**Six-axis robot for handling sacks**

**Who and why**
- Cell builders order it from our catalogue for sack-opening and palletising lines.
- It replaces lifting by hand. They want an industrial arm on its own pedestal, delivered with a suction head for sacks.

**Load and motion**
- 50 kg at the tool flange, suction head included.
- Woven, dusty sacks up to 35 kg, at least 200 mm wide.
- Reach 2,500 mm, from the base axis to the wrist centre.
- Axes 1 to 3: ±185°, −175° to +60°, −120° to +170°, all at 175°/s. Zero is the whole arm level and forward.
- Axes 4 to 6: ±180°, ±125°, ±360°, at 250, 250 and 360°/s.
- Mechanical stops on axes 1 to 3 must catch the loaded arm from full speed at both ends.

**Gripping**
- Tolerate 20 mm of error in sack height.
- Let go within 0.3 s.
- Never drop a sack because power is cut; hold it for a while if the air fails.

**Installation**
- Complete with pedestal, under 900 kg.
- Footing within 800 × 800 mm of floor.
- Can be lifted on forklift tines of 100 × 50 mm.
- Tool flange to ISO 9409-1-100-6-M8, so that buyers can fit their own tools.
- Supply: 400 V three-phase, air at 6 to 8 bar.
- IP54; indoor, dusty.

**Making it**
- 300 a year. A middle-priced product: cost counts, but downtime costs the buyer more.
- We are a machine builder with our own machining and sheet-metal shop; castings and drives are bought.
- Our mill takes neither pieces a metre long nor pieces 600 mm tall. We have no boring mill, only a light router with a larger table.

**Design reasoning**

**What the reach costs**

I start with the arm stretched out level. I set the shoulder 175 mm ahead of the base axis, the upper link at 1,090 and the forearm at 1,235 with a 50 mm rise. That reaches 175 + 1,090 + √(1,235² + 50²) = 2,501 mm. With the flange 185 beyond the wrist centre, a payload centred there loads the shoulder with 50 × 9.81 × 2.51 = 1,230 N m. I estimate 4,000 to 4,400 N m with the arm's own weight, to be confirmed by weighing.

A balancer would relieve this axis, but it adds moving weight and has to stay clear of 235° of travel. I leave it out. A 32 N m motor through a 159:1 cycloidal reducer gives about 32 × 159 × 0.85 = 4,300 N m continuously at low speed, and 10,000 at peak. So there is no continuous margin at full stretch, and the arm would have to park on its brake there. This stays open until the torque over a sack cycle is worked out; J2 may need a larger motor.

**One side, and a bow**

A link on both sides of the elbow would be stiffer, but would shut the forearm in when it folds. I use one link and bow it outward. Where the elbow's belt case passes when the arm folds, its inner face stands 147 mm from the middle plane, while that case is 96 mm to a side, so about 50 mm remains between them. A link running straight on from its inner face near the shoulder, at 96 to 98, would scrape.

The link is a hollow ductile-iron casting with walls of 13 and 16 mm. It is too long for our mill, so the router roughs both hubs in one set-up, with light cuts, and the faces and seats are then ground. Each hub stands on four cast feet during this; afterwards the feet are drilled away and their holes plugged.

**Motors out of the wrist**

The J5 and J6 motors could sit at the wrist. Each weighs 3.6 kg, and moving both a metre outward would add 2 × 3.6 × 9.81 × 1.0 = 71 N m to an elbow rated at 1,600 N m, of which I estimate 1,500 is already used. They would also make the wrist bulky. I keep all three wrist motors behind the elbow's belt case.

J4 turns the whole forearm through a belt and a hollow 63:1 reducer. J5 and J6 run along the forearm as two tubes, one inside the other, and turn the corner through mitre gears. J6 then crosses one cheek of the swing fork by belt and ends in a reducer behind the flange. The price is three mitre pairs to shim, and motors that must follow the axes before them.

At rated speed the motors turn as follows:
- J1: 175/6 × 153 = 4,460 rpm
- J2: 4,640 rpm, against a limit of 4,800
- J3: 3,760 rpm, against 4,000
- J4, the fastest wrist motor: 250/6 × 63 × 48/32 = 3,940 rpm, against 5,000

J5 gives 220 N m continuously and 600 at peak. A 35 kg sack held out sideways would ask about 250 N m. The head normally points down, but J5 needs a stronger motor and reducer unless the buyers agree to short holds; I have yet to ask them.

**More than one turn at the base**

J1 has 370° of travel, so a fixed stop would block it. A nose on the gear case instead pushes a slide 50 mm either way along a T-slot, onto a crush tube.

The cables go up through the hollow reducer, clear of the arm. Their free length of 1.06 m takes 185° of twist, 175° a metre. An outside loop would need room all round the pedestal.

I estimate that the stretched arm tilts J1 with 4,700 N m, and with 10,600 at J2's peak torque. The reducer's bearings are rated at 6,500, and 13,000 briefly. A crash is worse: J2's rear buffer puts up to 135 kN × 0.188 m = 25,400 N m on them, so J1 needs stronger bearings.

**Stopping a runaway**

Rubber is too soft for these energies in the space available, so each buffer is a steel tube that folds at an even force and is then renewed:
- J1: 110 kN × 49 mm = 5.4 kJ, against an estimated 5.3
- J2 front: 110 × 38 = 4.2 kJ, against 3.9, as the floor keeps the arm from stretching out there
- J2 rear: 135 × 37 = 5.0 kJ, against 4.8
- J3 just past −120°: 64 × 16 = 1.02 kJ, against 0.97

Folded, the wrist is 1.3° from the shoulder at the end of J3's range. There the buffer can't use its whole stroke and stops only 80°/s. The controller has to brake ahead of it. That doesn't catch a runaway, so the forearm must sit further off the elbow's axis than its 50 mm, until the folded wrist leaves room for the whole stroke. How far has to be worked out, and the heavier elbow casting counted in J2's load.

**Iron, aluminium and what the shop can hold**

At 300 a year sand casting pays: patterns are cheap, and one core makes a closed section that would take many welds. Base, turret, link, elbow, forearm and wrist housing are ductile iron, which is more than twice as stiff as aluminium in the same outline. At the forearm's narrowest section, about 132 mm outside and 114 inside, even J3's full 4,000 N m gives 4,000,000 / 100,000 mm³ = 40 MPa. The swing fork and belt case are A356-T6, to save weight far out on the arm. Casting asks for draft, core prints at the openings, and pads that stand up to be machined.

The pedestal is a 350 × 10 pipe with four ribs, welded to a 720 mm floor plate. At the 25,400 N m of a J2 crash the pipe sees 25,400,000 / 883,000 mm³ = 29 MPa; it is sized for stiffness. Welded, it is too tall to mill, so the top plate is machined loose, bedded in epoxy and screwed on. Two folded frames on the base take the forklift tines through 108 × 66 windows.

**Holding a dusty sack**

Several small cups would each need a flat patch; a filled sack offers one. I use a single foam lip with a 156 mm opening. At 60 kPa it pulls 0.0191 m² × 60,000 = 1,150 N, over three times the weight of 35 kg. A 100 µm mesh guards the ejector.

The head slides 25 mm on four sprung rods. An edge contact could jam short guides, so the bushes are about 70 mm long and reach down inside the springs.

The ejector's valve is open without power, and a non-return valve keeps the vacuum if air fails. Release by leakage through the weave would be slow and uncertain, so a second valve blows air in: the 0.92 l of cup and neck, at the ejector's full 0.75 bar below ambient, need 0.69 l, and 200 l/min delivers that in 0.21 s.

**Leads, assembly and service**

The arm's leads run in conduit behind the shoulder, through the hollow link and round the elbow to a junction box. A tray on the turret catches the shoulder loop's slack. The head's hose is paid out by a sprung retractor on the forearm.

The base and turret go onto the pedestal first, then the link with the J2 and J3 reducers. The forearm and wrist are built on a bench and screwed on as one arm, and the head comes last. Locating pins and mastering notches bring J1 to J5 back to the same angle after a refit; the J6 gear case has no pin, so J6 is mastered anew. Both elbow belts come out through a 35 × 128 window without opening the arm's joint, but the wrist must then be mastered again.

**Check against the brief**

- Payload 50 kg: met in short-time torque only. J2 has no continuous margin at full stretch. A load centred 0.3 m beyond the flange adds 50 × 9.81 × 0.3 = 147 N m, which can take J2 and J3 over their continuous ratings. With a heavy sack held sideways, J5 is over its own and J4 at its limit. Larger drives or agreed limits are still to be settled.
- Sacks up to 35 kg, from 200 mm wide: with the head's 12 kg or so they stay under 50. The 178 mm lip pulls three times the weight at rest. The pull needed in fast swings has to be worked out; the seal on a narrow, rounded sack and leakage through the weave are to be tested.
- Reach: met, 2,501 mm.
- Ranges: met for the bare arm; with the head and its hose, to be tested.
- Speeds: met by motor speed; to be tested loaded. Raising 4,000 N m at 175°/s takes 12 kW and J2's motor is rated at 7.5, so its short-time power has to be worked out first.
- Stops from full speed: missed at J3's folded end, and at both of J2's until J1 has stronger bearings. In energy, all but the folded end pass on paper with 2 to 8% in hand; to be tested. That is too thin over estimated energies: all the crush tubes, the folded end's too, must get thicker, sized once the arm is weighed, and their seats and the reducers checked for the harder blow. Longer ones would carry the J1 nose toward the edge of its slide, and the link toward the conduit tray.
- Height error: met, 25 mm.
- Release: 0.21 s plus the valve's switching time; to be tested.
- Power cut: met while air lasts, as the ejector keeps drawing. Air failure, or a cut that stops the compressor: 0.39 l of leakage takes the cup from 60 kPa to the 18 that just carry 35 kg. Holding time is to be tested, and an air receiver sized for it.
- Mass: met by estimate, 781 kg; to be weighed.
- Footing: met, 720 mm square.
- Forklift tines: the windows take them; balance with the arm folded is to be tested.
- Tool flange: met for screws, pilot bore, dowel and rim. The rim is 125 mm, as in the standard; one of 118, within the J6 gear case's outline, would be 7 mm too small for tools that centre on the outside. The flange is blackened, as paint would make the rim too large. With the wrist bent 125°, the back edge of the 12 mm thick flange is (185 − 12) × sin 55° − 62.5 × cos 55° = 106 mm from the forearm's axis, clear of the wrist housing, which reaches 49 there.
- Supplies: air met; the 400 V feeds the drives in a separate cabinet, which isn't part of this design.
- IP54: sealed for it; to be tested.
- Price: not costed.

The model below doesn't have the greater forearm offset, the thicker crush tubes or the stronger J1 bearings yet. I won't release it until it has all three.

design.py (build123d, millimetres) builds the pieces and their assembly, and ends with product, the parts list, where each made piece names the folder of its shop programs. Its other words: bodies: what moves as one, the first standing still; joins: how the copies of a body hold; joints: a tree, each at 0 in the pose drawn; stops: copies that meet at the end of a range; couples: gears, screws, belts and cables; springs: their two ends; cables: drawn only; order: each copy with the way it comes from, and how far; show: about six seconds of the product at work; stands: false if it is held, hung or bolted down; mounted: what a wall, door or bench holds; yearly: how many are made in a year; spec: the ratings, loads, sizes and flows of such a product; drives: what moves each axis; tools: tool points with their payload. Part 1 of 5:

FILE: design.py
"""Six-axis sack-handling robot on its pedestal, with a sprung suction head."""

import functools
import math
from bisect import bisect
from dataclasses import dataclass, replace
from itertools import accumulate

from build123d import *


# ---------------------------------------------------------------- patterns and holes

# Metric screws: pitch, tap drill, clearance hole, counterbore, head diameter, key
METRIC = {3: (0.5, 2.5, 3.4, 6.5, 5.5, 2.5), 4: (0.7, 3.3, 4.5, 7.5, 7, 3), 5: (0.8, 4.2, 5.5, 9.5, 8.5, 4), 6: (1, 5, 6.6, 11, 10, 5),
          8: (1.25, 6.8, 9, 14.5, 13, 6), 10: (1.5, 8.5, 11, 17.5, 16, 8), 12: (1.75, 10.2, 13.5, 20, 18, 10), 20: (2.5, 17.5, 22, 33, 30, 17)}
DRILL_POINT = 140
LEAD = 0.6  # lead-in chamfer of seats and spigots
BREAK = 0.4  # on cut edges that a hand meets: tumbled, chamfered on the machine, or brushed at the bench where a cut runs out into a curved skin
SLIP = 0.03  # play of a spigot in its H7 seat, taken off the spigot
PRESS, RING_PRESS, TUBE_PRESS = 0.03, 0.01, 0.08  # interference of a hub, of a bearing ring (k5, N7), and of a thin sleeve
BOND = 0.03  # play of a seat that is fixed with retaining compound
WIDE = 0.04  # play of the seats over 200, which are circled out and not bored
RUN = 0.05  # running clearance, a side
O_CORD, O_ROOM = 3, 2.3  # an O-ring's cord, and what it is squeezed to
DRAFT = 1.5
SHIM_T = 0.5  # a shim pack as drawn; the fitter takes 0.2 to 0.8
GAUGE_W = 5  # the blade that masters an axis: it enters a notch on each side of the joint only when the two are in line
DOWEL, SMALL_DOWEL = (8, 20), (6, 12)  # one in each flange clocks it, so that the notches hold for the links after a refit
# Beside a spigot or a round dowel, the pin is a relieved one: it gives way along the line between the two, and bears only across it
PIN_BOND, PIN_PLAY = 0.02, 0.04  # play in an H7 hole: of its shank, which is turned into line and bonded, and of its head

ABOUT_X = Plane.YZ
ABOUT_Y = Plane((0, 0, 0), x_dir=(1, 0, 0), z_dir=(0, 1, 0))


def facing(way, x=0, y=0, z=0):
    """The plane through (x, y, z) whose normal is the named axis."""
    normal = [(-1 if way[0] == "-" else 1) * (way[1] == axis) for axis in "XYZ"]
    return Plane((x, y, z), x_dir=(0, 1, 0) if way[1] == "X" else (1, 0, 0), z_dir=normal)


def polar(r, angle):
    return r * math.cos(math.radians(angle)), r * math.sin(math.radians(angle))


def line_angle(start, end):
    return math.degrees(math.atan2(end[1] - start[1], end[0] - start[0]))


def ring(count, circle, start=0):
    return [polar(circle / 2, start + 360 * k / count) for k in range(count)]


def corners(x, y):
    return [(x, y), (-x, y), (-x, -y), (x, -y)]


def shifted(spots, dx=0, dy=0):
    return [(x + dx, y + dy, *rest) for x, y, *rest in spots]


def mirrored(spots):
    return [(x, -y) for x, y in spots]


def rect(length, width, r=0):
    return [(x, y, r) for x, y in corners(length / 2, width / 2)]


def octagon(side, cut, r=0):
    a, b = side / 2, side / 2 - cut
    return [(x, y, r) for x, y in ((a, b), (b, a), (-b, a), (-a, b), (-a, -b), (-b, -a), (b, -a), (a, -b))]


def hexagon(across_flats):
    return ring(6, across_flats / math.cos(math.radians(30)))


@dataclass(frozen=True)
class Holes:
    """Like holes that enter the plane "on" against its normal."""
    on: Plane
    spots: list
    kind: str  # tapped, clear, reamed or plain
    size: float
    depth: float
    blind: bool = False
    sink: float = 0  # depth of the counterbore
    fine: float = 0  # pitch, if it is not the coarse one
    wide: float = 0  # diameter of the counterbore, if it is not the head's
    past: float = 1.5  # how far the drill runs on past a blind hole's reamer

    @property
    def counterbore(self):
        return self.wide or METRIC[self.size][3]

    @property
    def pitch(self):
        return self.fine or METRIC[self.size][0]

    @property
    def d(self):
        return METRIC[self.size][2] if self.kind == "clear" else self.size

    @property
    def pilot(self):
        """Diameter and full depth of the drilled hole."""
        if self.kind == "tapped":
            return self.size - self.fine if self.fine else METRIC[self.size][1], self.depth + 2 * self.pitch * self.blind
        return (self.d - 0.2, self.depth + self.past * self.blind) if self.kind == "reamed" else (self.d, self.depth)

    @property
    def tip(self):
        return self.pilot[0] / 2 / math.tan(math.radians(DRILL_POINT / 2))

    def places(self, lift=0):
        return [self.on.location * Pos(x, y, lift - self.sink) for x, y in self.spots]


def dowel_hole(on, spots, dowel=DOWEL):
    """Takes half of a dowel."""
    return Holes(on, spots, "reamed", dowel[0], dowel[1] / 2 + 0.5, blind=True)


@dataclass(frozen=True)
class Seat:
    """A round, flat-bottomed bore with a lead-in, entering the plane "on" at its origin."""
    on: Plane
    d: float
    depth: float
    lead: float = LEAD


@dataclass(frozen=True)
class Notch:
    """A mastering notch in the plane "on": it runs outward from the radius r, at an angle, to beyond the rim."""
    on: Plane
    r: float
    rim: float
    angle: float
    depth: float

    @property
    def ends(self):
        return [polar(r, self.angle) for r in (self.rim + GAUGE_W, self.r + GAUGE_W / 2)]


# ---------------------------------------------------------------- sketches and features


def outline(points):
    """The face through corners (x, y), or (x, y, radius) where they are rounded."""
    spots, turns = [Vector(p[0], p[1]) for p in points], []
    for k, (here, point) in enumerate(zip(spots, points)):
        back, on = (spots[k - 1] - here).normalized(), (spots[(k + 1) % len(spots)] - here).normalized()
        r, half = point[2] if len(point) > 2 else 0, math.radians(back.get_angle(on)) / 2
        turns.append([here + back * (r / math.tan(half)), here + (back + on).normalized() * (r / math.sin(half) - r), here + on * (r / math.tan(half))] if r else [here])
    return closed(turns)


def hull(circles):
    """The face stretched round circles (x, y, r), given counter-clockwise."""
    def leaving(a, b):
        return math.degrees(math.atan2(b[1] - a[1], b[0] - a[0]) - math.acos((a[2] - b[2]) / math.dist(a[:2], b[:2])))
    turns = []
    for k, (x, y, r) in enumerate(circles):
        start = leaving(circles[k - 1], circles[k])
        sweep = (leaving(circles[k], circles[(k + 1) % len(circles)]) - start) % 360
        turns.append([Vector(x, y) + Vector(polar(r, start + sweep * f)) for f in (0, 0.5, 1)])
    return closed(turns)


def closed(turns):
    """Joins corners and three-point arcs by straight lines."""
    edges = []
    for turn, following in zip(turns, turns[1:] + turns[:1]):
        if len(turn) == 3:
            edges.append(Edge.make_three_point_arc(*turn))
        if (following[0] - turn[-1]).length > 1e-6:
            edges.append(Edge.make_line(turn[-1], following[0]))
    face = Face(Wire(edges))
    return face if face.normal_at().Z > 0 else -face


def disc(d, x=0, y=0):
    return Pos(x, y) * Face(Wire.make_circle(d / 2))


def meridian(profile, on=Plane.XY):
    """A profile of (radius, height) corners, stood up on the normal of a plane."""
    return Plane(on.origin, x_dir=on.x_dir, z_dir=-on.y_dir) * outline(profile)


def turn(profile, on=Plane.XY, mode=Mode.ADD):
    return revolve(meridian(profile, on), Axis(on.origin, on.z_dir), mode=mode)


def pad(face, on, height, taper=0, mode=Mode.ADD):
    return extrude(on * face, height, dir=on.z_dir, taper=taper, mode=mode)


def pocket(face, on, depth):
    return extrude(on * face, depth, dir=-on.z_dir, mode=Mode.SUBTRACT)


def blend(part, radius, where=lambda edge: True):
    """Rounds the edges that the last feature has made."""
    fillet(part.edges(Select.NEW).filter_by(where), radius)


def band(bore, outside, z0, z1):
    return [(bore / 2, z0), (outside / 2, z0), (outside / 2, z1), (bore / 2, z1)]


def drill(*sets, above=0):
    """Cuts sets of holes, starting so far above their plane."""
    for h in sets:
        r, (pilot, bottom) = h.d / 2, h.pilot
        mouth = [(h.counterbore / 2, above), (h.counterbore / 2, -h.sink), (r, -h.sink)] if h.sink else [(r, above)]
        step = [(pilot / 2, -h.depth), (pilot / 2, -bottom)] if bottom > h.depth else []
        cutter = Solid.revolve(meridian([(0, above), *mouth, (r, -h.depth), *step, (0, -bottom - h.tip * h.blind)]), 360, Axis.Z)
        add([h.on.location * Pos(x, y) * cutter for x, y in h.spots], mode=Mode.SUBTRACT)


def bore(*seats):
    for s in seats:
        r = s.d / 2
        mouth = [(r + s.lead, 0), (r, -s.lead)] if s.lead else [(r, 0)]
        turn([(0, 0), *mouth, (r, -s.depth), (0, -s.depth)], s.on, Mode.SUBTRACT)


def keyway(shaft, width, rise, z0, z1):
    """DIN 6885 keyway in a hub, toward +x."""
    pad(outline([(0, -width / 2), (shaft / 2 + rise, -width / 2), (shaft / 2 + rise, width / 2), (0, width / 2)]), Plane.XY.offset(z0), z1 - z0, mode=Mode.SUBTRACT)


def key_shape(width, length):
    return outline(rect(width, length, width / 2))


def notch(n):
    pocket(hull([(x, y, GAUGE_W / 2) for x, y in n.ends]), n.on, n.depth)


def section(x, y0, y1, z0, z1, n):
    """The outline across X at x, widest at z = 0 and drafted from there. n: 2 is an ellipse, 6 nearly square."""
    y, half, edges = (y0 + y1) / 2, (y1 - y0) / 2, []
    for high in (z1, z0):
        lean = min(math.tan(math.radians(DRAFT)) * abs(high), 0.6 * half)
        turns = [k * math.pi / 400 for k in range(401)]
        rise = [abs(math.sin(t)) ** (2 / n) if 0 < k < 400 else 0 for k, t in enumerate(turns)]
        fine = [Vector(x, y + (half - lean * r) * math.copysign(abs(math.cos(t)) ** (2 / n), math.cos(t)), high * r) for t, r in zip(turns, rise)]
        run = [0, *accumulate((b - a).length for a, b in zip(fine, fine[1:]))]
        spots = [(bisect(run, s := run[-1] * k / 12) - 1, s) for k in range(1, 12)]
        points = [fine[0], *(fine[i] + (fine[i + 1] - fine[i]) * ((s - run[i]) / (run[i + 1] - run[i])) for i, s in spots), fine[-1]]
        ways = [Vector(0, -lean, way * high).normalized() * (run[-1] / 12) for way in (1, -1)]
        edges.append(Edge.make_spline(points, ways, parameters=list(range(13)), scale=False))
    return Face(Wire(edges))


def sections(rows, count):
    """Sections at even steps on smooth curves through rows (x, y0, y1, z0, z1, n), for a loft."""
    steps = [math.hypot(b[0] - a[0], max(abs(v - u) for u, v in zip(a[1:5], b[1:5]))) for a, b in zip(rows, rows[1:])]
    rates = [[(v - u) / h for u, v in zip(a, b)] for a, b, h in zip(rows, rows[1:], steps)]
    slopes = [rates[0], *([2 * p * q / (p + q) if p * q > 0 else 0 for p, q in zip(a, b)] for a, b in zip(rates, rates[1:])), rates[-1]]
    faces = []
    for i in range(count):
        s, k = i * sum(steps) / (count - 1), 0
        while k < len(steps) - 1 and s > steps[k]:
            s, k = s - steps[k], k + 1
        t, h = s / steps[k], steps[k]
        faces.append(section(*((1 + 2 * t) * (1 - t) ** 2 * a + t * (1 - t) ** 2 * h * p + t * t * (3 - 2 * t) * b + t * t * (t - 1) * h * q
                               for a, b, p, q in zip(rows[k], rows[k + 1], slopes[k], slopes[k + 1]))))
    return faces


def flank(module, teeth, backlash, share):
    """Radius and half thickness (degrees) of a 20 degree involute tooth, a share of the way from root to tip."""
    pitch = module * teeth / 2
    r, base = pitch + module * (2.25 * share - 1.25), pitch * math.cos(math.radians(20))
    involute = lambda at: math.tan(a := math.acos(min(base / at, 1))) - a
    return r, math.degrees((math.pi * module / 2 - backlash) / 2 / pitch + involute(pitch) - involute(r))


def spur(module, teeth, backlash):
    """The outline of a spur gear, with a tooth toward +x."""
    side = [flank(module, teeth, backlash, share) for share in (0, 0.5, 1)]
    return closed([[Vector(polar(r, 360 * k / teeth + way * half)) for r, half in side[::-way]] for k in range(teeth) for way in (-1, 1)])


# ---------------------------------------------------------------- axes

PEDESTAL_H = 600
SHOULDER_X, SHOULDER_Z = 175, 575
LINK_L = 1090
FOREARM_RISE, FOREARM_L = 50, 1235
FLANGE_X = 185
POSE = {"J1": -32, "J2": -102, "J3": 85, "J4": 0, "J5": 107, "J6": 12}
RANGE = {"J1": (-185, 185), "J2": (-175, 60), "J3": (-120, 170), "J4": (-180, 180), "J5": (-125, 125), "J6": (-360, 360)}

# Each link has its own frame: x forward or along the link, y to the robot's left.
BASE = Pos(0, 0, PEDESTAL_H) * Rot(0, 0, -90)
TURRET = BASE * Rot(0, 0, POSE["J1"])
LINK = TURRET * Pos(SHOULDER_X, 0, SHOULDER_Z) * Rot(0, POSE["J2"], 0)
ELBOW = LINK * Pos(LINK_L, 0, 0) * Rot(0, POSE["J3"], 0)
ARM = ELBOW * Pos(0, 0, FOREARM_RISE)
FOREARM = ARM * Rot(POSE["J4"], 0, 0)
WRIST = FOREARM * Pos(FOREARM_L, 0, 0)
FORK = WRIST * Rot(0, POSE["J5"], 0)
TOOL = FORK * Pos(FLANGE_X, 0, 0) * Rot(0, -90, 0) * Rot(0, 0, POSE["J6"])

# ---------------------------------------------------------------- motors


@dataclass(frozen=True)
class Motor:
    """A housed servo: flange face at z = 0, shaft along +z, sockets on the +y side."""
    name: str
    side: float
    spigot: float
    circle: float
    screw: int
    flange: float
    shaft: float
    shaft_l: float
    key: tuple  # width, rise above the shaft
    lengths: tuple  # stator, brake, encoder cap
    socket: float
    mouth: tuple  # the way that the plugs' cables leave
    grams: tuple  # stator, rotor, brake, encoder
    o_ring: float = 0  # bore of the ring under the flange

    @property
    def spots(self):
        return ring(4, self.circle, 45)

    @property
    def holes(self):
        return Holes(facing("-Z", z=-self.flange), self.spots, "clear", self.screw, self.flange)

    def plug(self, k):
        """The middle of the power (0) or encoder (1) plug."""
        across = Vector(self.mouth).cross(Vector(0, 1, 0)) * (self.socket * (1.3 * k - 0.65))
        return Vector(0, self.side / 2 + 0.7 * self.socket, -self.lengths[0] - self.lengths[1] / 2) + across


# Wound for speed: at 175 degrees a second the back-EMF of J1, J2 and J3 is 324
LARGE = Motor("AC servo motor 180 mm, 400 V, 32 N m at 27 A, 1.2 N m/A, 7.5 kW at 4500 rpm, 4800 rpm at most, 24 V brake, absolute encoder", 180, 114.3, 200, 12, 16, 35, 60, (10, 3), (106, 56, 16), 22, (-1, 0, 0), (12000, 4500, 3800, 700), 116)
LARGE_J2 = replace(LARGE, mouth=(1, 0, 0))  # the same motor with its plugs turned round
MEDIUM = Motor("AC servo motor 130 mm, 400 V, 15 N m at 10.5 A, 1.45 N m/A, 3.5 kW at 3800 rpm, 4000 rpm at most, 24 V brake, absolute encoder", 130, 110, 145, 8, 12, 22, 55, (6, 2.5), (100, 40, 14), 20, (0, 0, -1), (5800, 2100, 1700, 400), 116)
SMALL = Motor("AC servo motor 80 mm, 400 V 1 kW 3.2 N m, 5000 rpm, 24 V brake, absolute encoder", 80, 70, 90, 6, 9, 19, 40, (6, 2.5), (82, 34, 24), 12, (0, 0, -1), (2000, 750, 600, 250))

# ---------------------------------------------------------------- end stops of J1 to J3


@dataclass(frozen=True)
class Buffer:
    """A capped steel tube on a stud. It bears its drive's peak torque, folds at an even force in a crash, and is then renewed."""
    d: float
    length: float
    wall: float
    stud: int
    kilonewtons: float
    stroke: float

    @property
    def name(self):
        return f"crash buffer {self.d} x {self.length}, steel crush tube with a polyurethane face and an M{self.stud} stud, {self.kilonewtons} kN over {self.stroke} mm"


# Each stops its axis, motor and all, from full speed with 50 kg. J2 comes to its rear stop outstretched and falling, so that one is the stronger.
# Only the folded elbow leaves no room for a whole stroke: there the buffer stops 80 degrees a second, and the controller has to brake ahead of it.
J1_BUFFER, J3_BUFFER = Buffer(28, 82, 4, 10, 110, 49), Buffer(26, 30, 2.8, 8, 64, 16)
CAM_BUFFER, REAR_BUFFER = Buffer(28, 66, 4, 10, 110, 38), Buffer(30, 66, 4.5, 10, 135, 37)

# ---------------------------------------------------------------- pedestal

PLATE_T, FLOOR_T = 25, 20
TOP_T = PLATE_T - 2  # after facing
TOP_PLATE = octagon(500, 98, 20)
FLOOR_PLATE = octagon(720, 110, 20)
ANCHORS = [spot for x, y in ((310, 190), (190, 310)) for spot in corners(x, y)]
COLUMN_D, COLUMN_WALL = 350, 10
# The welded stand is too tall for the mill, so the top plate is machined loose, bedded in epoxy on a ring and screwed to it
RING_T, RING_BORE, RING_SPOTS = 20, 220, ring(16, 300, 11.25)
RIB_L = PEDESTAL_H - FLOOR_T - TOP_T
COLUMN_L = RIB_L - RING_T
RIB_TOP, RIB_FOOT, RIB_KNEE = 62, 150, 220
COLUMN_VENT, TOP_UNFACED = 120, 340

# ---------------------------------------------------------------- base

FOOT_T = 25
FOOT = octagon(480, 92, 30)
BASE_H, BASE_ROOF = 212, 186
BELL = [(0, 0), (214, 0), (214, FOOT_T - 3), (176, 42, 90), (132, 98, 190), (116, 180, 200), (114.5, BASE_H), (0, BASE_H)]
BELL_ROOM = [(0, -1), (186, -1), (185, 14, 12), (166, 29, 90), (118, 93, 190), (102, 172, 100), (101, BASE_ROOF, 6), (0, BASE_ROOF)]
BASE_BACK = -215
BOX_W, BOX_H, BOX_L, BOX_WALL, BOX_Z = 150, 200, 142, 6, 155
FOOT_SPOTS = [spot for x, y in ((208, 138), (138, 208)) for spot in corners(x, y)]
FOOT_PINS = [(222, 0), (-208, 100)]
FRAME_Y, FRAME_SEAT, FRAME_BOLT_X = 207, 48, 79
FOOT_HOLES = Holes(facing("+Z", z=FOOT_T), FOOT_SPOTS, "clear", 20, FOOT_T, sink=3)
FOOT_DOWELS = Holes(facing("+Z", z=FOOT_T), FOOT_PINS, "reamed", 12, FOOT_T)
JACK_THREADS = Holes(FOOT_HOLES.on, [(0, 224), (0, -224), (-216, -102)], "tapped", 8, FOOT_T)  # to jack the foot off its dowels
FRAME_THREADS = Holes(facing("+Z", z=FRAME_SEAT), corners(FRAME_BOLT_X, FRAME_Y), "tapped", 12, 22, blind=True)
J1_CARRIER_SPOTS, J1_CARRIER_PIN = ring(12, 160, 15), [(80, 0)]
BASE_SEAT = Seat(facing("+Z", z=BASE_H), 120, BASE_H - BASE_ROOF)
BASE_HOLES = Holes(facing("-Z", z=BASE_ROOF), J1_CARRIER_SPOTS, "clear", 12, BASE_H - BASE_ROOF, sink=2)
BASE_DOWEL = dowel_hole(BASE_SEAT.on, J1_CARRIER_PIN)
BOX_SPOTS = corners(BOX_W / 2 - 14, BOX_H / 2 - 14)
BOX_THREADS = Holes(facing("-X", BASE_BACK, 0, BOX_Z), BOX_SPOTS, "tapped", 8, 17, blind=True)
BASE_EARTH = Holes(BOX_THREADS.on, [(36, -52)], "tapped", 6, 13, blind=True)
BASE_PORT = Seat(facing("-X", BASE_BACK, 0, 108), 84, 24, 1)  # the harness passes here
BASE_NOTCH = Notch(BASE_SEAT.on, 106, 115, 90, 3)
# J1 turns more than once round, so its stop trails: a nose on the gear case pushes a slide along a T-slot onto a buffer, 1.5 degrees past either end of the range
J1_NOSE, J1_NOSE_W = [(134, 5), (180, 5), (180, 22, 4), (148, 45), (134, 45)], 30
STOP_PAD, STOP_PAD_SIZE, TUNNEL_H = facing("+Z", -156, 0, 176), (64, 108), 155
SLIDE_L, SLIDE_TRAVEL, SLIDE_PLAY = 84, 100, 0.2
T_SLOT, T_NECK = (30, 14), 20
DOG, DOG_H = (16, 32), 17
STOP_W, STOP_H, STOP_FLOOR, STOP_END = 62, 39, 5, 16
STOP_REACH = (SLIDE_L + SLIDE_TRAVEL) / 2 + J1_BUFFER.length
STOP_POCKET = (38, J1_BUFFER.length + J1_BUFFER.stud + 8)  # room for a buffer's folds; the slide and the buffer go in here
STOP_SPOTS = corners(21.5, 44)
STOP_SEAT = Seat(STOP_PAD, 40, 12)  # the housing's spigot takes the blow off its screws
STOP_THREADS = Holes(STOP_PAD, STOP_SPOTS, "tapped", 8, 17, blind=True)
STOP_HOLES = Holes(facing("+Z", z=STOP_H), STOP_SPOTS, "clear", 8, STOP_H, sink=8.5)
STOP_BUFFER_THREADS = [Holes(facing(way, 0, side * STOP_REACH, STOP_FLOOR + 17), [(0, 0)], "tapped", J1_BUFFER.stud, STOP_END) for way, side in (("-Y", 1), ("+Y", -1))]

# ---------------------------------------------------------------- turret

DISC_D, DISC_Z, DECK_Z = 296, 321, 392
GEAR_MODULE, WHEEL_TEETH, PINION_TEETH, GEAR_BACKLASH = 2, 111, 37, 0.08
GEAR_Z, GEAR_W = 354, 20
J1_MOTOR_X, J1_MOTOR_Z = -GEAR_MODULE * (WHEEL_TEETH + PINION_TEETH) / 2, 416
GEAR_ROOM_D, GEAR_ROOM_Z = 234, 378
MOTOR_SEAT_D = 226
SHOULDER_D, SHOULDER_BOSS_D, SHOULDER_POCKET_D = 324, 264, 256
J2_FACE, J2_MOTOR_Y = -22, 4
MARK_W, MARK_L, MARK_ANGLE = 12, 18, 12  # the two index ribs of J2
RING_SLOPE = [(74, 745), (84, 540), (142, 340)]  # (y, z) of the slanted rim round the J2 motor
LEG_ROOM, LEG_ROOM_Y = [(52, 360, 5), (100, 360, 5), (116, 392, 10), (172, 426, 4), (104, 448, 60), (40, 506, 5)], (29, 88)
J1_CASE_SPOTS, J1_CASE_PIN = ring(18, 268), [(0, 137)]
J2_CARRIER_SPOTS, J2_CARRIER_PIN = ring(20, 164), [polar(92, 9)]
TURRET_SEAT = Seat(facing("-Z", z=DISC_Z), 244 + WIDE, 6)
TURRET_THREADS = Holes(facing("-Z", z=DISC_Z), J1_CASE_SPOTS, "tapped", 12, 19, blind=True)
TURRET_DOWEL = dowel_hole(TURRET_SEAT.on, mirrored(J1_CASE_PIN))
SLEEVE_Z, SLEEVE_TOP = GEAR_ROOM_Z + 2, 404
SLEEVE_STEP = Seat(facing("-Z", z=GEAR_ROOM_Z), 72, SLEEVE_Z - GEAR_ROOM_Z, 0)
SLEEVE_SEAT = Seat(facing("-Z", z=SLEEVE_Z), 62, SLEEVE_TOP - SLEEVE_Z + 4)
J1_MOTOR_SEAT = Seat(facing("+Z", J1_MOTOR_X, 0, J1_MOTOR_Z), LARGE.spigot, 5)
PINION_ROOM = Seat(J1_MOTOR_SEAT.on.offset(-5), 84, J1_MOTOR_Z - 5 - GEAR_Z + 3, 0)
J1_MOTOR_THREADS = Holes(J1_MOTOR_SEAT.on, LARGE.spots, "tapped", 12, 18, blind=True)
J2_SEAT = Seat(facing("-Y", SHOULDER_X, J2_FACE, SHOULDER_Z), LARGE.spigot, J2_MOTOR_Y - J2_FACE)
J2_MOTOR_FACE = facing("+Y", SHOULDER_X, J2_MOTOR_Y, SHOULDER_Z)
J2_CARRIER_HOLES = Holes(J2_MOTOR_FACE, J2_CARRIER_SPOTS, "clear", 12, J2_SEAT.depth, sink=13)
J2_MOTOR_THREADS = Holes(J2_MOTOR_FACE, LARGE.spots, "tapped", 12, J2_SEAT.depth)
J2_DOWEL = dowel_hole(J2_SEAT.on, J2_CARRIER_PIN)
# A rib under the ring ends J2's travel 2 degrees past the range: the cam's buffer meets its square front end, and the cam's heel a buffer on its rear end
J2_OVERRUN, FRONT_STOP_R, FRONT_STOP_ANGLE, REAR_STOP_R, REAR_STOP_ANGLE = 2, 200, -67, 188, 215
STOP_RIB_Y, STOP_RIB_FACE = (-33, 22), 40
REAR_STOP_WAY = Vector(polar(1, REAR_STOP_ANGLE - 90))
REAR_STOP_FOOT = Vector(SHOULDER_X, SHOULDER_Z) + Vector(polar(REAR_STOP_R, REAR_STOP_ANGLE)) - REAR_STOP_WAY * REAR_BUFFER.length
STOP_RIB = [*shifted([(*polar(FRONT_STOP_R + side * STOP_RIB_FACE / 2, FRONT_STOP_ANGLE), 3) for side in (1, -1)], SHOULDER_X, SHOULDER_Z), (150, 398, 120),
            *shifted([(*polar(-19, REAR_STOP_ANGLE), 3), polar(26, REAR_STOP_ANGLE)], REAR_STOP_FOOT.X, REAR_STOP_FOOT.Y), (40, 384), (132, 338)]
CAM_T, CAM_Y = 20, J2_FACE - 4
REAR_STOP_SEAT = Plane((REAR_STOP_FOOT.X, 0, REAR_STOP_FOOT.Y), x_dir=(REAR_STOP_WAY.Y, 0, -REAR_STOP_WAY.X), z_dir=(REAR_STOP_WAY.X, -math.tan(math.radians(DRAFT)), REAR_STOP_WAY.Y))
REAR_STOP_THREAD = Holes(REAR_STOP_SEAT, [(0, CAM_Y + CAM_T / 2)], "tapped", REAR_BUFFER.stud, REAR_BUFFER.stud + 1, blind=True)
TURRET_NOTCH = Notch(facing("-Y", SHOULDER_X, 0, SHOULDER_Z), 158, 170, MARK_ANGLE, 12)
BRACKET_X, BRACKET_Y, BRACKET_Z = -28, -150, 372
BRACKET_LEAN = 20  # the conduit leaves backward, so far below the level, under the sweep of the link arm
BRACKET_SPOTS = [(-16, 0), (16, 0)]
BRACKET_THREADS = Holes(facing("-Y", BRACKET_X, BRACKET_Y, BRACKET_Z), BRACKET_SPOTS, "tapped", 8, 16, blind=True)
GREASE_PORT = Holes(facing("+Z", 20, -86, DECK_Z + 2), [(0, 0)], "tapped", 10, DECK_Z + 2 - GEAR_ROOM_Z, fine=1)

# ---------------------------------------------------------------- link arm

LINK_WALL = 13
LINK_J2_FACE, LINK_J3_FACE = -74, -104
ELBOW_HUB_D = 296
# x, outer y, inner y, front z, rear z, fullness
LINK_ROWS = [(-112, -144, -108, -18, 18, 2.6), (-98, -184, -104, -56, 56, 2.8), (-70, -208, -100, -90, 90, 3), (0, -236, -98, -124, 124, 3.2), (100, -256, -96, -134, 134, 3.4),
             (160, -264, -98, -134, 134, 3.4), (215, -268, -112, -131, 131, 3.5), (300, -273, -127, -125, 125, 3.7), (450, -276, -139, -115, 115, 4), (650, -275, -147, -107, 107, 4),
             (840, -267, -148, -105, 105, 4), (930, -255, -138, -108, 108, 3.7), (1000, -242, -122, -112, 112, 3.4), (1090, -228, -118, -114, 114, 3.2),
             (1160, -216, -118, -92, 92, 3), (1192, -202, -120, -58, 58, 2.8), (1210, -164, -124, -20, 20, 2.6)]
LINK_ROOM_ROWS = [(-72, -180, -112, -40, 40, 2.8), (-50, -203, -110, -84, 84, 3),
                  *((x, y0 + LINK_WALL, y1 - LINK_WALL - 3, z0 + LINK_WALL, z1 - LINK_WALL, n) for x, y0, y1, z0, z1, n in LINK_ROWS[3:-3]),
                  (1145, -204, -134, -82, 82, 3), (1176, -192, -136, -40, 40, 2.8)]
SHOULDER_HUB = [(0, LINK_J2_FACE), (SHOULDER_D / 2, LINK_J2_FACE), (SHOULDER_D / 2, -104, 20), (84, -176), (0, -176)]
ELBOW_HUB = [(0, LINK_J3_FACE), (ELBOW_HUB_D / 2, LINK_J3_FACE), (ELBOW_HUB_D / 2, -140, 14), (122, -180, 50), (76, -206), (0, -206)]
J2_CASE_SPOTS, J3_CASE_SPOTS = ring(16, 298, 11.25), ring(16, 240, 11.25)
LINK_J2_SEAT = Seat(facing("+Y", 0, LINK_J2_FACE), 250 + WIDE, 23)
LINK_J3_SEAT = Seat(facing("+Y", LINK_L, LINK_J3_FACE), 208 + WIDE, 25)
LINK_J2_THREADS = Holes(LINK_J2_SEAT.on, J2_CASE_SPOTS, "tapped", 12, 20, blind=True)
LINK_J3_THREADS = Holes(LINK_J3_SEAT.on, J3_CASE_SPOTS, "tapped", 10, 20, blind=True)
J2_CASE_PIN, J3_CASE_PIN = [polar(149, 45)], [polar(120, 45)]
LINK_DOWELS = [replace(dowel_hole(seat.on, mirrored(pin)), past=0) for seat, pin in ((LINK_J2_SEAT, J2_CASE_PIN), (LINK_J3_SEAT, J3_CASE_PIN))]
# The elbow carries a buffer on each side of a lug. They meet the two ends of a fin on the link squarely, just past the range
J3_STOP_R, J3_STOP_Y, J3_LUG_W, J3_LUG_T, J3_OVERRUN = 196, -120, 36, 34, 1
# Folded, the wrist is 1.3 degrees from the shoulder, so that end has a heel, which is dressed to its gap when the axis is mastered
J3_FOLD_OVERRUN = 0.3
HEEL_ANGLE = -J3_FOLD_OVERRUN - RANGE["J3"][1]
HEEL_ROOT = J3_BUFFER.length / math.tan(math.radians(HEEL_ANGLE))
FIN_ANGLE, FIN_R, FIN_Y = J3_OVERRUN - RANGE["J3"][0], J3_STOP_R + 16, (-160, LINK_J3_FACE - 0.5)
FIN_END = shifted([polar(r, FIN_ANGLE) for r in (125, FIN_R)], *polar(J3_LUG_T + J3_BUFFER.length, FIN_ANGLE + 90))
FIN_HEEL = shifted([polar(r, HEEL_ANGLE) for r in (FIN_R - 2.5, HEEL_ROOT)], *polar(J3_BUFFER.length, HEEL_ANGLE - 90))
FIN = shifted([(-FIN_R, 0), *FIN_HEEL, (-118, 0), *FIN_END, (-180, FIN_END[1][1], 10), (1 - FIN_R, 36, 60)], LINK_L)
# While the arm is machined, each hub stands on four cast feet and is screwed down through solid pads on its floor. The feet are then drilled away to
# countersinks, and their holes are plugged
CLAMP_D, CLAMP_T, CLAMP_DRILL, CLAMP_DISH = 24, 19, 25, 7.5
CLAMP_THREADS = [Holes(facing("-Y", x, y), [(0, z), (0, -z)], "tapped", 10, CLAMP_T, fine=1) for x, y, z in ((0, -226, 66), (60, -244, 40), (LINK_L - 60, -232, 40), (LINK_L, -219, 66))]
CLAMP_SEATS = [Plane(place) for holes in CLAMP_THREADS for place in holes.places()]
BOSS_D, BOSS_Y, BOSS_XS = 26, -282, (376, 516)  # two bosses for a user's dress pack
BOSS_THREADS = Holes(facing("-Y", 0, BOSS_Y), [(x, 0) for x in BOSS_XS], "tapped", 8, 10, blind=True)
COVER_L, COVER_W, COVER_T = 150, 78, 3
WINDOW_L, WINDOW_W = 104, 60
COVER_SEATS = [facing("+Z", 330, -200, 130), facing("+Z", 790, -208, 112)]
COVER_SPOTS = corners(60, 24)
COVER_THREADS = [Holes(on, COVER_SPOTS, "tapped", 6, 11, blind=True) for on in COVER_SEATS]

# ---------------------------------------------------------------- elbow housing, motor plate, belt case

J3_FACE, J3_MOTOR_Y, ELBOW_RIM = -62, -38, 70
ELBOW_FRONT, ELBOW_FLANGE_T = 265, 20
ELBOW_BARREL = [(0, J3_FACE), (108, J3_FACE), (108, -52, 3), (116, -42, 10), (116, 50, 22), (100, ELBOW_RIM - 2, 8), (88, ELBOW_RIM), (0, ELBOW_RIM)]
ELBOW_OPENING = 178
ELBOW_ROWS = [(30, -50, 56, -104, 104, 3.6), (100, -53, 58, -80, 107, 3.9), (175, -56, 60, -52, 109, 4.3), (255, -60, 60.5, -38, 110, 4.6)]
ELBOW_ROOM_ROWS = [(40, -34, 44, -60, 74, 4), (68, -35, 47, -53, 93, 5), (98, -45, 47.5, -44, 95, 5.5), (175, -46, 48, -30, 96, 6), (ELBOW_FRONT + 30, -49, 49, -20, 97, 6)]
# The J6 motor draws back 57 with its coupling and swings out of this window
ELBOW_WINDOW, ELBOW_WINDOW_Y = [(40, -14), (222, -14, 8), (223, 0), (220, 92, 14), (88, 92, 20), (40, 50)], (20, 100)
ARM_W = 192
J3_CARRIER_SPOTS, J3_CARRIER_PIN = ring(12, 142), [polar(71, 15)]
J3_SEAT = Seat(facing("-Y", 0, J3_FACE), MEDIUM.spigot, J3_MOTOR_Y - J3_FACE)
J3_MOTOR_FACE = facing("+Y", 0, J3_MOTOR_Y)
J3_CARRIER_HOLES = Holes(J3_MOTOR_FACE, J3_CARRIER_SPOTS, "clear", 10, J3_SEAT.depth, sink=11)
J3_MOTOR_THREADS = Holes(J3_MOTOR_FACE, MEDIUM.spots, "tapped", 8, J3_SEAT.depth)
J3_DOWEL = dowel_hole(J3_SEAT.on, J3_CARRIER_PIN)
J3_STOP_THREADS = [Holes(facing(way, J3_STOP_R, J3_STOP_Y, z), [(0, 0)], "tapped", J3_BUFFER.stud, J3_BUFFER.stud + 1, blind=True) for way, z in (("+Z", J3_LUG_T), ("-Z", 0))]
ELBOW_NOTCH = Notch(J3_SEAT.on, 100, 108, 180, 3)
ARM_SPOTS = [(side * y, z) for side in (1, -1) for y, z in ((80, 40), (80, -4), (70, -78))]  # about the forearm's axis
ARM_PINS, ARM_PIN_L = [(80, -26), (-80, 18)], 30
ELBOW_HOLES = Holes(facing("+X", ELBOW_FRONT, 0, FOREARM_RISE), ARM_SPOTS, "clear", 10, ELBOW_FLANGE_T + 4)
ELBOW_DOWELS = Holes(ELBOW_HOLES.on, ARM_PINS, "reamed", 8, 11, blind=True)
JUNCTION_SEAT = facing("+Z", -12, 6, 122)
JUNCTION_SPOTS = [(31, -34), (0, 34)]
JUNCTION_THREADS = Holes(JUNCTION_SEAT, JUNCTION_SPOTS, "tapped", 6, 13, blind=True)

MOTOR_PLATE_T = 12
CASE_BACK, CASE_HEAD, CASE_FLOOR, CASE_FRONT = ELBOW_FRONT + MOTOR_PLATE_T, 322, 366, 380
J4_SPAN, J5_SPAN, BELT_ANGLE = 119.3, 120, 22  # the centres of a 440 and a 400 belt
J4_MOTOR_AT, J5_MOTOR_AT = polar(J4_SPAN, 90 + BELT_ANGLE), polar(J5_SPAN, 90 - BELT_ANGLE)
CASE_TOP = 164
CASE_OUTLINE = [(ARM_W / 2, CASE_TOP, 22), (-ARM_W / 2, CASE_TOP, 22), (-ARM_W / 2, -98, 52), (ARM_W / 2, -98, 52)]
CASE_ROOM, CASE_WELL = [(0, 0, 48), (*J5_MOTOR_AT, 33), (*J4_MOTOR_AT, 33)], (135, 131)  # the room's waist leaves 12 of wall beside the two top screws
J4_CASE_SPOTS = ring(12, 112, 15)
CASE_THREADS = Holes(facing("-X", CASE_BACK), [(y, -z) for y, z in ARM_SPOTS], "tapped", 10, 26, blind=True)
CASE_DOWELS = Holes(CASE_THREADS.on, [(y, -z) for y, z in ARM_PINS], "reamed", 8, 11, blind=True)
J4_SEAT = Seat(facing("+X", CASE_FRONT), 92, CASE_FRONT - CASE_FLOOR)
J4_DOWEL = dowel_hole(J4_SEAT.on, [(76, 0)])
CASE_HOLES = Holes(facing("-X", CASE_FLOOR), J4_CASE_SPOTS, "clear", 8, J4_SEAT.depth, sink=1, wide=17)
# Both belts go in and out through this window, and are plucked there for their tension. The arm's joint stays shut: once the J6 motor and the J5 pulley
# are drawn back into the elbow, nothing crosses the 24 between the motor plate and the J4 pulley.
BELT_TOP, BELT_WINDOW, BELT_WINDOW_DEPTH = facing("+Z", 300, 0, CASE_TOP - 4), (35, 128), 30
BELT_COVER, BELT_COVER_T = (45, 160), 2
BELT_COVER_THREADS = Holes(BELT_TOP, corners(12, 72), "tapped", 4, 9, blind=True)

# ---------------------------------------------------------------- forearm and wrist

FOREARM_BACK, WRIST_L = 452, 280
FOREARM_FRONT = FOREARM_L - WRIST_L
FOREARM_FLANGE_D, FOREARM_FLANGE_T, WRIST_FLANGE_D, WRIST_FLANGE_T = 184, 18, 156, 18
FOREARM_SKIN = [(0, FOREARM_BACK), (71, FOREARM_BACK), (73, 600, 2000), (66, 880, 60), (WRIST_FLANGE_D / 2, 925, 20), (WRIST_FLANGE_D / 2, FOREARM_FRONT), (0, FOREARM_FRONT)]
FOREARM_ROOM = [(49, FOREARM_BACK + 22, 8), (62, FOREARM_BACK + 50, 30), (64, 600, 2000), (57, 880, 40), (38, 930, 10)]
J4_CARRIER_SPOTS, WRIST_SPOTS = ring(12, 165, 15), ring(8, 134)
FOREARM_SEAT = Seat(facing("-X", FOREARM_BACK), 104, 8)
FOREARM_HOLES = Holes(FOREARM_SEAT.on, J4_CARRIER_SPOTS, "clear", 8, FOREARM_FLANGE_T)
FOREARM_DOWEL = dowel_hole(FOREARM_SEAT.on, [(-64, 0)])
CARTRIDGE_FLANGE_D, CARTRIDGE_FLANGE_T = 84, 8
FOREARM_NOSE_SEAT = Seat(facing("+X", FOREARM_FRONT), CARTRIDGE_FLANGE_D, CARTRIDGE_FLANGE_T + 8)  # centres the cartridge's flange, and clears its shim and screws
FOREARM_THREADS = Holes(FOREARM_NOSE_SEAT.on, WRIST_SPOTS, "tapped", 10, 17, blind=True)
FOREARM_NOSE_DOWEL = dowel_hole(FOREARM_NOSE_SEAT.on, [polar(67, 22.5)])
# The head's hose lies in a loop inside a sprung retractor on the forearm, which pays out twice its stroke for J5 and J6
RETRACTOR_SEAT, RETRACTOR_SPOTS = facing("+Z", 710, 0, 79), [(-70, 0), (70, 0)]
RETRACTOR_STROKE, RETRACTOR_R, RETRACTOR_LEVELS, RETRACTOR_WALL, RETRACTOR_FLOOR = 300, 50, (15, 33), 3, 5
RETRACTOR = (RETRACTOR_STROKE + 2 * RETRACTOR_R + 30, 2 * RETRACTOR_R + 30, 46)
RETRACTOR_THREADS = [Holes(RETRACTOR_SEAT.shift_origin(RETRACTOR_SEAT.from_local_coords(at)), [(0, 0)], "tapped", 6, 10, blind=True) for at in RETRACTOR_SPOTS]

NOSE_LEFT, NOSE_RIGHT, NOSE_FLANGE_D = -45, 36, 144
NOSE = [(0, NOSE_LEFT), (39, NOSE_LEFT), (41, -30, 10), (46, -2, 14), (NOSE_FLANGE_D / 2, 22, 5), (NOSE_FLANGE_D / 2, NOSE_RIGHT), (0, NOSE_RIGHT)]
WRIST_ROWS = [(-WRIST_L + 10, -56, 56, -56, 56, 2), (-200, -52, 50, -53, 53, 2.2), (-140, -45, 41, -48, 48, 2.4), (-95, -40, 36.5, -44, 44, 2.6), (-10, -38, 35, -40, 40, 2.6)]
WRIST_CORE_D = 57
CARTRIDGE_SEAT = Seat(facing("-X", -WRIST_L), 62, 40)
CARTRIDGE_FRONT_SEAT, CARTRIDGE_FRONT_CORE = Seat(facing("-X", -166), 54, 28, 0), 50  # a second seat, half way to the gears, bored in line with the first
WRIST_HOLES = Holes(CARTRIDGE_SEAT.on, WRIST_SPOTS, "clear", 10, WRIST_FLANGE_T)
WRIST_DOWEL = dowel_hole(CARTRIDGE_SEAT.on, mirrored(FOREARM_NOSE_DOWEL.spots))
CARTRIDGE_THREADS = Holes(CARTRIDGE_SEAT.on, ring(4, 73, 45), "tapped", 5, 12, blind=True)
J5_FACE = NOSE_RIGHT - 3
J5_CARRIER_SPOTS = [polar(52, angle) for angle in range(-135, 136, 45)]
J5_CARRIER_SEAT = Seat(facing("+Y", 0, NOSE_RIGHT), 122, NOSE_RIGHT - J5_FACE)
NOSE_ROOM = Seat(facing("+Y", 0, J5_FACE), 56, 53)
J5_CARRIER_THREADS = Holes(NOSE_ROOM.on, J5_CARRIER_SPOTS, "tapped", 8, 15, blind=True)
NOSE_DOWEL = dowel_hole(NOSE_ROOM.on, [polar(50, 22.5)], SMALL_DOWEL)
TRUNNION_SPIGOT, TRUNNION_SPOTS = 35, ring(4, 45, 45)
NOSE_SEAT = Seat(facing("-Y", 0, NOSE_LEFT), TRUNNION_SPIGOT, NOSE_ROOM.on.origin.Y - NOSE_ROOM.depth - NOSE_LEFT)
NOSE_THREADS = Holes(NOSE_SEAT.on, TRUNNION_SPOTS, "tapped", 4, 9, blind=True)
NOSE_PLUG = Holes(facing("+X", 49, -12), [(0, 0)], "tapped", 10, 23, fine=1)
NOSE_NOTCH = Notch(J5_CARRIER_SEAT.on, 66, NOSE_FLANGE_D / 2, -90, 6)
# The fork's boss meets a buffer just past each end of J5's range
PAD_D, PAD_H, PAD_STUD = 20, 8, 7
PAD_THREADS = [Holes(facing(way, -59, -10, z), [(0, 0)], "tapped", 6, PAD_STUD + 1, blind=True) for way, z in (("+Z", 43), ("-Z", -43))]

CROSS_SPAN = 100  # from J5 to the lower cross shaft
CHEEK_IN, CHEEK_FLOOR, CHEEK_OUT = NOSE_LEFT - 2, -57, -75
DRUM_D, DRUM_IN, DRUM_FACE = 176, NOSE_RIGHT + 2, 58
BRIDGE_D, BRIDGE_BACK, BRIDGE_FACE = 120, 119, 148
CHEEK = [(0, 0, 50), (CROSS_SPAN, 0, 42)]
DRUM_CHEEK = [(0, 0, DRUM_D / 2), (BRIDGE_BACK - 4, 0, 24)]
BELT_ROOM = [(0, 0, 38), (CROSS_SPAN, 0, 30.5)]
CHEEK_SPOTS = [*(polar(44, angle) for angle in (120, 240)), (50, 40.2), (50, -40.2), *shifted([polar(36.2, angle) for angle in (60, -60)], CROSS_SPAN)]
DRUM_SPOTS, J6_CASE_SPOTS = ring(12, 158, 15), ring(10, 109, 18)
DRUM_SEAT = Seat(facing("+Y", 0, DRUM_FACE), 140, DRUM_FACE - DRUM_IN)
DRUM_THREADS = Holes(DRUM_SEAT.on, DRUM_SPOTS, "tapped", 6, DRUM_SEAT.depth)
DRUM_DOWEL = dowel_hole(DRUM_SEAT.on, [(80, 0)], SMALL_DOWEL)
CHEEK_SEAT = Seat(facing("-Y", 0, CHEEK_FLOOR), 72 + BOND, CHEEK_IN - CHEEK_FLOOR)
CROSS_STEP = Seat(facing("-Y", CROSS_SPAN, CHEEK_FLOOR), 59, NOSE_LEFT - CHEEK_FLOOR, 0)
CROSS_SEAT = Seat(facing("-Y", CROSS_SPAN, NOSE_LEFT), TRUNNION_SPIGOT, 39)
CROSS_THREADS = Holes(CROSS_SEAT.on, TRUNNION_SPOTS, "tapped", 4, 9, blind=True)
CHEEK_THREADS = Holes(facing("-Y", 0, CHEEK_OUT), CHEEK_SPOTS, "tapped", 4, 10, blind=True)
J6_SEAT = Seat(facing("+X", BRIDGE_FACE), 98, 21)
J6_GEAR_ROOM = Seat(J6_SEAT.on.offset(-J6_SEAT.depth), 36, BRIDGE_FACE - J6_SEAT.depth - CROSS_SPAN, 0)
J6_CASE_THREADS = Holes(J6_SEAT.on, J6_CASE_SPOTS, "tapped", 5, 15, blind=True)
FORK_PLUGS = [Holes(facing(way, CROSS_SPAN + 7, 0, z), [(0, 0)], "tapped", 10, 19, fine=1) for way, z in (("+Z", 35), ("-Z", -35))]  # to fill and vent the room of J6
FORK_NOTCH = Notch(DRUM_SEAT.on, 84, DRUM_D / 2, NOSE_NOTCH.angle, DRUM_SEAT.depth)
# The J6 belt is tensioned by a roller on its back, on an eccentric pin that takes up 1.9 of its length either way
IDLER_AT, IDLER_THROW, IDLER_FOOT = (CROSS_SPAN / 2, 18), 2, 3
IDLER_THREAD = Holes(facing("-Y", 0, CHEEK_FLOOR), [(IDLER_AT[0] + IDLER_THROW, IDLER_AT[1])], "tapped", 5, CHEEK_IN - CHEEK_FLOOR)

J3_MOTOR_STEP = Seat(J3_MOTOR_FACE.offset(3), 172, 3, 0)
ELBOW_BOLT_FACE, ELBOW_BOLT_Y = ELBOW_FRONT - ELBOW_FLANGE_T, 61.5
FOREARM_BOLT_FACE, FOREARM_BOLT_D = FOREARM_BACK + FOREARM_FLANGE_T - 2, 150

WRIST_BOLT_FACE, WRIST_BOLT_D = -WRIST_L + WRIST_FLANGE_T - 2, 117



@dataclass(frozen=True)
class Reducer:
    """A two-stage cycloidal unit. z = 0 is the carrier's mounting face, and the unit lies toward +z."""
    name: str
    ratio: int
    journal: float  # the carrier's diameter in the main bearings
    race: tuple  # depth and width of a main bearing
    races: tuple  # where the two begin
    seal: float  # where the lip seal begins
    carrier: list
    case: list
    shaft: list
    carrier_holes: Holes
    case_holes: Holes
    grams: tuple  # carrier, case, input shaft, main bearing, seal
    carrier_ring: tuple = ()  # an O-ring's bore, and where its room begins
    case_ring: tuple = ()
    ports: tuple = ()  # to fill, vent and drain: their height, the case's radius there, the radius that they open at, and their angles
    case_notch: Notch = None
    carrier_notch: Notch = None
    carrier_pin: Holes = None
    case_pin: Holes = None

    @property
    def port_holes(self):
        z, r, _, angles = self.ports
        return [Holes(Plane((*polar(r, angle), z), x_dir=(0, 0, 1), z_dir=(*polar(1, angle), 0)), [(0, 0)], "tapped", 10, 10, fine=1) for angle in angles]


CARRIER_FACE = facing("-Z")
SCALLOP_TOP, SCALLOP_W = 69, 21
# At full reach the arm tilts J1 with 4,700 N m, and with 10,600 N m at the peak torque of J2
J1_GEAR = Reducer("hollow cycloidal reducer 296 mm, 51:1, 2000 N m, tilting moment 6500 N m (13000 briefly)", 51, 216, (22, 22), (14, 84), 7,
                  [(37.5, -6), (59.4, -6), (60 - SLIP / 2, -5.4), (60 - SLIP / 2, 0), (108, 0), (108, 108), (42, 108), (42, 30), (46, 30), (46, 20), (42, 20), (42, 8), (31, 8), (31, 2), (37.5, 2)],
                  [(109, 5), (136, 5), (DISC_D / 2, 19, 6), (DISC_D / 2, 109), (122 - SLIP / 2, 109), (122 - SLIP / 2, 113.4), (121.4, 114), (109, 114)],
                  [(32, 8.1), (42 - RUN, 8.1), (42 - RUN, 20.1), (45.9, 20.1), (45.9, 29.9), (42 - RUN, 29.9), (42 - RUN, 108.1), (60, 108.1), (60, GEAR_Z - BASE_H), (42 - SLIP / 2, GEAR_Z - BASE_H), (42 - SLIP / 2, 148), (32, 148)],
                  Holes(CARRIER_FACE, J1_CARRIER_SPOTS, "tapped", 12, 26), Holes(facing("-Z", z=SCALLOP_TOP), J1_CASE_SPOTS, "clear", 12, DISC_Z - BASE_H - SCALLOP_TOP), (22800, 15500, 3000, 2000, 120),
                  case_ring=(246, DISC_Z - BASE_H - O_ROOM), ports=(42, DISC_D / 2, 109, (170,)), case_notch=Notch(facing("-Z", z=5), 121, 142, -BASE_NOTCH.angle, 3),
                  carrier_pin=dowel_hole(CARRIER_FACE, J1_CARRIER_PIN), case_pin=dowel_hole(facing("+Z", z=DISC_Z - BASE_H), J1_CASE_PIN))
J2_GEAR = Reducer("cycloidal reducer 324 mm, 159:1, 4900 N m", 159, 200, (14, 14), (16, 50), 6,
                  [(26, -5), (56.5, -5), ((LARGE.spigot - SLIP) / 2, -4.4), ((LARGE.spigot - SLIP) / 2, 0), (100, 0), (100, 66), (30, 66), (30, 60), (26, 60)],
                  [(101, 4), (SHOULDER_D / 2, 4, 2), (SHOULDER_D / 2, 52), (125 - SLIP / 2, 52), (125 - SLIP / 2, 73.4), (124.4, 74), (92, 74), (84, 88, 8), (0, 88), (0, 67), (101, 67)],
                  [(17.5, -16), (26 - RUN, -16), (26 - RUN, 60.1), (29.9, 60.1), (29.9, 66.5), (0, 66.5), (0, 40), (17.5, 40)],
                  Holes(CARRIER_FACE, J2_CARRIER_SPOTS, "tapped", 12, 26), Holes(facing("-Z", z=4), J2_CASE_SPOTS, "clear", 12, 48), (15500, 24000, 900, 900, 110), (116, 0),
                  ports=(40, SHOULDER_D / 2, 101, (0, 180)), case_notch=Notch(facing("+Z", z=52), 158, SHOULDER_D / 2, -90, 48),
                  carrier_pin=dowel_hole(CARRIER_FACE, mirrored(J2_CARRIER_PIN)), case_pin=dowel_hole(facing("+Z", z=J2_FACE - LINK_J2_FACE), J2_CASE_PIN))
J3_GEAR = Reducer("cycloidal reducer 264 mm, 129:1, 1600 N m", 129, 168, (12, 12), (14, 44), 5,
                  [(18, -5), (54.4, -5), ((MEDIUM.spigot - SLIP) / 2, -4.4), ((MEDIUM.spigot - SLIP) / 2, 0), (84, 0), (84, 58), (22, 58), (22, 52), (18, 52)],
                  [(85, 4), (132, 4, 2), (132, 42), (104 - SLIP / 2, 42), (104 - SLIP / 2, 64.4), (103.4, 65), (78, 65), (70, 80, 8), (0, 80), (0, 59), (85, 59)],
                  [(11, -14), (18 - RUN, -14), (18 - RUN, 52.1), (21.9, 52.1), (21.9, 58.5), (0, 58.5), (0, 36), (11, 36)],
                  Holes(CARRIER_FACE, J3_CARRIER_SPOTS, "tapped", 10, 22), Holes(facing("-Z", z=4), J3_CASE_SPOTS, "clear", 10, 38), (9800, 13500, 450, 560, 80), (116, 0),
                  ports=(33, 132, 85, (0, 180)), case_notch=Notch(facing("-Z", z=4), ELBOW_NOTCH.r, 132, -90, 3),
                  carrier_pin=dowel_hole(CARRIER_FACE, mirrored(J3_CARRIER_PIN)), case_pin=dowel_hole(facing("+Z", z=J3_FACE - LINK_J3_FACE), J3_CASE_PIN))
J4_L, J4_INPUT_FACE = FOREARM_BACK - CASE_FRONT, 356
J4_GEAR = Reducer("hollow cycloidal reducer 190 mm, 63:1, 260 N m", 63, 132, (10, 8), (29, 41), 21,
                  [(17, -5), (51.4, -5), (52 - SLIP / 2, -4.4), (52 - SLIP / 2, 0), (FOREARM_FLANGE_D / 2, 0), (FOREARM_FLANGE_D / 2, 18), (66, 18), (66, 50), (26, 50), (26, 6), (17, 6)],
                  [(67, 20), (95, 20, 2), (95, J4_L - 6, 6), (88, J4_L), (46 - SLIP / 2, J4_L), (46 - SLIP / 2, J4_L + 5.4), (45.4, J4_L + 6), (26, J4_L + 6), (26, 51), (67, 51)],
                  [(17, 6.1), (26 - RUN, 6.1), (26 - RUN, J4_L + 6.1), (33, J4_L + 6.1), (33, FOREARM_BACK - J4_INPUT_FACE), (21, FOREARM_BACK - J4_INPUT_FACE), (21, 92), (17, 92)],
                  Holes(CARRIER_FACE, J4_CARRIER_SPOTS, "tapped", 8, 17), Holes(facing("+Z", z=J4_L), J4_CASE_SPOTS, "tapped", 8, 17), (6000, 6200, 950, 240, 50),
                  ports=(53, 95, 63, (90, 270)), case_notch=Notch(facing("-Z", z=20), 88, 95, 0, 10), carrier_notch=Notch(CARRIER_FACE, 88, FOREARM_FLANGE_D / 2, 0, 18),
                  carrier_pin=dowel_hole(CARRIER_FACE, FOREARM_DOWEL.spots), case_pin=dowel_hole(facing("+Z", z=J4_L), J4_DOWEL.spots))
J5_GEAR = Reducer("cycloidal reducer 176 mm, 81:1, 250 N m", 81, 122 - SLIP, (5, 8), (14, 44), 6,
                  [(22, 0), (60.4, 0), (61 - SLIP / 2, 0.6), (61 - SLIP / 2, 56), (8, 56), (8, 52), (15, 52), (15, 16), (13, 16), (13, 13), (22, 13)],
                  [(62, 5), (69.4, 5), (70 - SLIP / 2, 5.6), (70 - SLIP / 2, 25), (DRUM_D / 2, 25), (DRUM_D / 2, 37), (70 - SLIP / 2, 37), (70 - SLIP / 2, 57.9), (69.4, 58.5), (0, 58.5), (0, 56.5), (62, 56.5)],
                  [(0, -4), (12.5 - BOND / 2, -4), (12.5 - BOND / 2, 9 + SHIM_T), (16, 9 + SHIM_T), (16, 12.5), (13 - RUN, 12.5), (13 - RUN, 16.1), (15 - RUN, 16.1), (15 - RUN, 51.9), (8 - RUN, 51.9), (8 - RUN, 56), (0, 56)],
                  Holes(facing("+Z", z=56), J5_CARRIER_SPOTS, "clear", 8, 56, sink=9), Holes(facing("+Z", z=37), DRUM_SPOTS, "clear", 6, 12), (4200, 2000, 250, 120, 30), (66, 0), (142, 37 - O_ROOM),
                  carrier_pin=dowel_hole(CARRIER_FACE, mirrored(NOSE_DOWEL.spots), SMALL_DOWEL), case_pin=dowel_hole(facing("-Z", z=DRUM_FACE - J5_FACE), DRUM_DOWEL.spots, SMALL_DOWEL))
FLANGE_T = 12
J6_FACE = FLANGE_X - FLANGE_T
FLANGE_SPOTS, FLANGE_PIN, J6_NOTCH_ANGLE = ring(6, 80, 15), [polar(40, 45)], 36
J6_GEAR = Reducer("cycloidal reducer 120 mm, 55:1, 150 N m", 55, 76, (8, 7), (20, 30), 14,
                  [(0, -3), (24.4, -3), (25 - SLIP / 2, -2.4), (25 - SLIP / 2, 0), (46, 0), (46, 12), (38, 12), (38, 38), (10, 38), (10, 10), (0, 10)],
                  [(39, 13), (BRIDGE_D / 2, 13, 1), (BRIDGE_D / 2, 25), (49 - SLIP / 2, 25), (49 - SLIP / 2, 44.4), (48.4, 45), (9, 45), (9, 39), (39, 39)],
                  [(0, 10.1), (10 - RUN, 10.1), (10 - RUN, 38.9), (9 - RUN, 38.9), (9 - RUN, 45 - SHIM_T), (6 - BOND / 2, 45 - SHIM_T), (6 - BOND / 2, 59), (0, 59)],
                  Holes(CARRIER_FACE, FLANGE_SPOTS, "tapped", 6, 11), Holes(facing("-Z", z=13), J6_CASE_SPOTS, "clear", 5, 12), (1500, 1200, 70, 100, 20),
                  case_ring=(66, J6_FACE - BRIDGE_FACE + J6_SEAT.depth - O_ROOM), case_notch=Notch(facing("+Z", z=25), 55, BRIDGE_D / 2, J6_NOTCH_ANGLE, 12),
                  carrier_pin=Holes(CARRIER_FACE, FLANGE_PIN, "reamed", 6, 8, blind=True))

# ---------------------------------------------------------------- drive trains

WHEEL_SPOTS, WHEEL_BORE = ring(6, 102), 84
WHEEL_HOLES = Holes(facing("+Z", z=GEAR_W), WHEEL_SPOTS, "clear", 8, GEAR_W, sink=9)
WHEEL_THREADS = Holes(facing("+Z", z=GEAR_Z - BASE_H), WHEEL_SPOTS, "tapped", 8, 18)
PINION_L, PINION_HUB, PINION_SCREW_AT = 46, 56, 33
PINION_THREAD = Holes(facing("-X", -PINION_HUB / 2, 0, PINION_SCREW_AT), [(0, 0)], "tapped", 8, 11.5)
SLEEVE_D, SLEEVE_BORE, SLEEVE_FOOT = 60, 50, 196
LINER_BORE, LINER_MOUTH, LINER_NOSE, LINER_PRESS = 46, 59, 10, 0.1
# The acetal liner loses its press fit once it has been warm, so it hangs on a bead that snaps into a groove of the sleeve
BEAD_D, BEAD_Z, BEAD_LAND, BEAD_L, BEAD_PLAY = 51, SLEEVE_FOOT + 12, 2, 5, 0.3
BEAD_GROOVE = (BEAD_D + BEAD_PLAY, BEAD_Z - BEAD_PLAY, BEAD_Z + BEAD_L + BEAD_PLAY)  # diameter, from, to
CAM_IN, CAM_RIM, CAM_ENDS = 133.5, 168, (-68, 68)
CAM_CREST, CAM_ROOT, CAM_GUSSET = (226, -20), 174, 12  # the lobe is full behind its buffer's stud, and a gusset under the buffer ties it to the rim
CAM_HEEL, CAM_TOE = J2_OVERRUN - RANGE["J2"][0] - REAR_STOP_ANGLE, -J2_OVERRUN - RANGE["J2"][1] - FRONT_STOP_ANGLE
CAM_HOLES = Holes(facing("+Z", z=CAM_T), [(x, y) for x, y in J2_CASE_SPOTS if x > 80], "clear", 12, CAM_T, sink=10)
